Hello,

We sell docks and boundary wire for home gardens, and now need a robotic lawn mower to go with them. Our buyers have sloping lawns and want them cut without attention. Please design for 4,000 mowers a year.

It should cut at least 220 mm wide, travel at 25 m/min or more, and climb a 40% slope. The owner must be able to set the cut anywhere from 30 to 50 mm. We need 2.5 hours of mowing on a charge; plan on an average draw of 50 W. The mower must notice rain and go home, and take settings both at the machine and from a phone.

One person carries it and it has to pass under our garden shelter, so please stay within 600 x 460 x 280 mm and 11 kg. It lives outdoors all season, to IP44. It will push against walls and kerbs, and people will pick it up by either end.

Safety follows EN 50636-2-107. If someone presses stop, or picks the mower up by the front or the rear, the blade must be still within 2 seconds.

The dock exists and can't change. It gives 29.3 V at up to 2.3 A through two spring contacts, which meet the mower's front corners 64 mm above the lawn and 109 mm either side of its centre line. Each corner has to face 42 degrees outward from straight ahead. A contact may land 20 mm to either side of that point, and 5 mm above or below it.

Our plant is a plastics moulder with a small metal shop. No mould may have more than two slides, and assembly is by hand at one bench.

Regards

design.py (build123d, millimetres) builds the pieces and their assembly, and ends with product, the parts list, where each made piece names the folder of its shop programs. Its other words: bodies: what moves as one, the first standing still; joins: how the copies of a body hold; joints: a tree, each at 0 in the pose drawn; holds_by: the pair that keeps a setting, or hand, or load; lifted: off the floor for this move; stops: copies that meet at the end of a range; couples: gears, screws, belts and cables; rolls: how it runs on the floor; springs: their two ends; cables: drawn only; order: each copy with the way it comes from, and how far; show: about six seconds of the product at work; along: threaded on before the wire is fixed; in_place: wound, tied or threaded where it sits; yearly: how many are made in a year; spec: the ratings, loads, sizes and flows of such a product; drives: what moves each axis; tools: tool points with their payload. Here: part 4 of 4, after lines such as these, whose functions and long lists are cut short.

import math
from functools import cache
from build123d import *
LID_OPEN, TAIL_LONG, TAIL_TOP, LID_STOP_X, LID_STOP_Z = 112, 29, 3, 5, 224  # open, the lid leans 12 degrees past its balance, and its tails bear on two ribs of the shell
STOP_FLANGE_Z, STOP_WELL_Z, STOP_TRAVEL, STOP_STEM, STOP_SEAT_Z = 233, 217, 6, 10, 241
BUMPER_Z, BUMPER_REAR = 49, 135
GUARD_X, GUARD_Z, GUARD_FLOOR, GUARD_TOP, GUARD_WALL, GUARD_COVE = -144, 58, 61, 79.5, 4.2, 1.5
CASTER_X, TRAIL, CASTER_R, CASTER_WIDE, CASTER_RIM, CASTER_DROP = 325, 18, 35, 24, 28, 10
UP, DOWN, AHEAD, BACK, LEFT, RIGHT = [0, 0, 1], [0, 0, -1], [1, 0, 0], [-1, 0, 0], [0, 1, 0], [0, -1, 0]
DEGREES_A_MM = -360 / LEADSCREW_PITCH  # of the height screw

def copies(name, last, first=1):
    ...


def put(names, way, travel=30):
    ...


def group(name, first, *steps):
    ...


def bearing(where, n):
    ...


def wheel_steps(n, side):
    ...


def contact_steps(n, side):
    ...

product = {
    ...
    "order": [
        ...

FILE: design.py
        put(copies("Bonded seal", 4), DOWN), put(copies("Guide screw", 4), DOWN), put("Height screw-1", DOWN, 120), put("E-clip-1", AHEAD, 12),
        group("cutter", "Motor cup-1", put("Blade seal-1", DOWN), put(["Blade motor-1", "Blade motor rotor-1"], UP, 120), put(copies("Bonded seal", 8, 5), DOWN, 45), put(copies("Blade motor screw", 4), DOWN, 45),
              put("Blade hub-1", DOWN), put("Set screw-1", AHEAD, 10), put("End washer-1", DOWN), put("End screw-1", DOWN)), put("@cutter", UP, 170), put("Stop nut-1", UP), put("Stop nut-2", UP),
        group("caster wheel", "Caster wheel-1", {"put": ["Caster tyre-1"], "in_place": "poured"}, put(bearing("Caster", 1), RIGHT), put("Inner spacer-1", LEFT), put(bearing("Caster", 2), LEFT)),
        group("fork", "Caster fork-1", put("Caster stem-1", UP), put("@caster wheel", DOWN, 60), put(copies("Outer spacer", 2), DOWN, 40), put("Caster axle-1", RIGHT, 60), put("Axle nut-1", LEFT)),
        group("caster", "Caster bracket-1", put("Caster bush-1", DOWN), put("Caster bush-2", UP), put("Caster spring-1", DOWN), put("@fork", DOWN, 55),
              *(put(name, UP) for name in ("Stem washer-1", "Lift magnet-1", "Lift magnet-2", "Stem washer-2", "Stem screw-1"))),
        put("@caster", DOWN, 80), put(copies("Bracket screw", 4), DOWN),
        put("Battery pack-1", UP, 140), put("Battery pack-2", UP, 140), group("strap", "Battery strap-1", put("Battery pad-1", DOWN)), put("@strap", UP, 100), put(copies("Strap screw", 2), UP, 100),
        group("main board", "Main board-1", put("Heat sink-1", DOWN)), put("@main board", UP, 100), put("Receiver board-1", UP, 100), put(copies("Board screw", 8), UP, 100),
        # Bumper and guard come before the cover, so that their leads are passed through the glands and plugged in while the tub is open
        group("bumper", "Bumper-1", *contact_steps(1, -1), *contact_steps(2, 1)), put("@bumper", DOWN, 130), put(copies("Bumper screw", 4), DOWN),
        group("guard", "Rear guard-1", put("Grip foil-1", UP)), put("@guard", DOWN, 40), put(copies("Guard screw", 4), DOWN, 40), put("Tub seal-1", UP, 60),
        group("lid", "Lid-1", put("Catch magnet-1", DOWN)), group("stop cap", "Stop cap-1", put("Stop magnet-1", DOWN)),
        group("cover", "Shell-1", put("Catch magnet-2", DOWN), put("Display window-1", UP, 50), put("Keypad-1", UP, 50), put("@lid", UP, 50), put("Stop spring-1", UP, 40), put("@stop cap", UP, 50),
              put("Top panel-1", UP, 40), put(copies("Sealing washer", 6), DOWN), put(copies("Panel screw", 6), DOWN), put(copies("Rain washer", 2), UP), put(copies("Rain pin", 2), UP), put(copies("Rain seal", 2), DOWN), put(copies("Rain terminal", 2), DOWN), put(copies("Rain nut", 2), DOWN),
              put(["Display-1", "Reed switch-1", "Radio module-1"], DOWN), put(copies("Module screw", 8), DOWN), put("Loom clip-1", DOWN), put("Clip screw-1", DOWN), put("Grille-1", AHEAD), put(copies("Push-on clip", 2), BACK, 15)),
        put("@cover", UP, 150), put(copies("Cover screw", 8), DOWN, 70),
        *wheel_steps(1, -1), *wheel_steps(2, 1),
        put("Blade shield-1", DOWN, 60), put(copies("Shield screw", 4), DOWN), put("Blade-1", DOWN, 50), put(copies("Blade screw", 4), DOWN),
    ],
    "show": [
        {"move": {"lid": LID_OPEN, "height screw": -15 * DEGREES_A_MM}, "seconds": 1.5},
        {"move": {"lid": 0}, "seconds": 0.6},
        {"move": {"blade": -1440}, "seconds": 0.8},
        {"move": {"roll": 1000, "blade": -6840}, "seconds": 2.5, "steady": True},
        {"move": {"caster.turn": 180, "roll": 800, "blade": -8640}, "seconds": 1},
        {"move": {"stop": -STOP_TRAVEL, "blade": -9000}, "seconds": 0.4},
        {"move": {"stop": 0}, "seconds": 0.3},
    ],
    "spec": {"size": [537, 415, 252], "grams": 9800, "volts": 25.9, "watts": 50, "run_hours": 2.5, "ip": 44,
             "loads": [{"on": "Bumper-1", "newtons": 106, "way": BACK, "at": [388, 0, 60]},  # both wheels push it against a wall with their peak torque
                       {"on": "Bumper-1", "newtons": 100, "way": UP, "at": [386, 0, BUMPER_Z]}, {"on": "Rear guard-1", "newtons": 100, "way": UP, "at": [GUARD_X + 10, 0, GUARD_Z]},  # it is lifted by either end; the bumper then bears on the shell's edge
                       {"on": "Caster fork-1", "newtons": 106, "way": BACK, "at": [CASTER_X - TRAIL, 0, CASTER_R]},  # the same push against a kerb that passes under the bumper
                       {"joint": "right wheel", "newton_metres": 6}, {"joint": "left wheel", "newton_metres": 6}]},
}
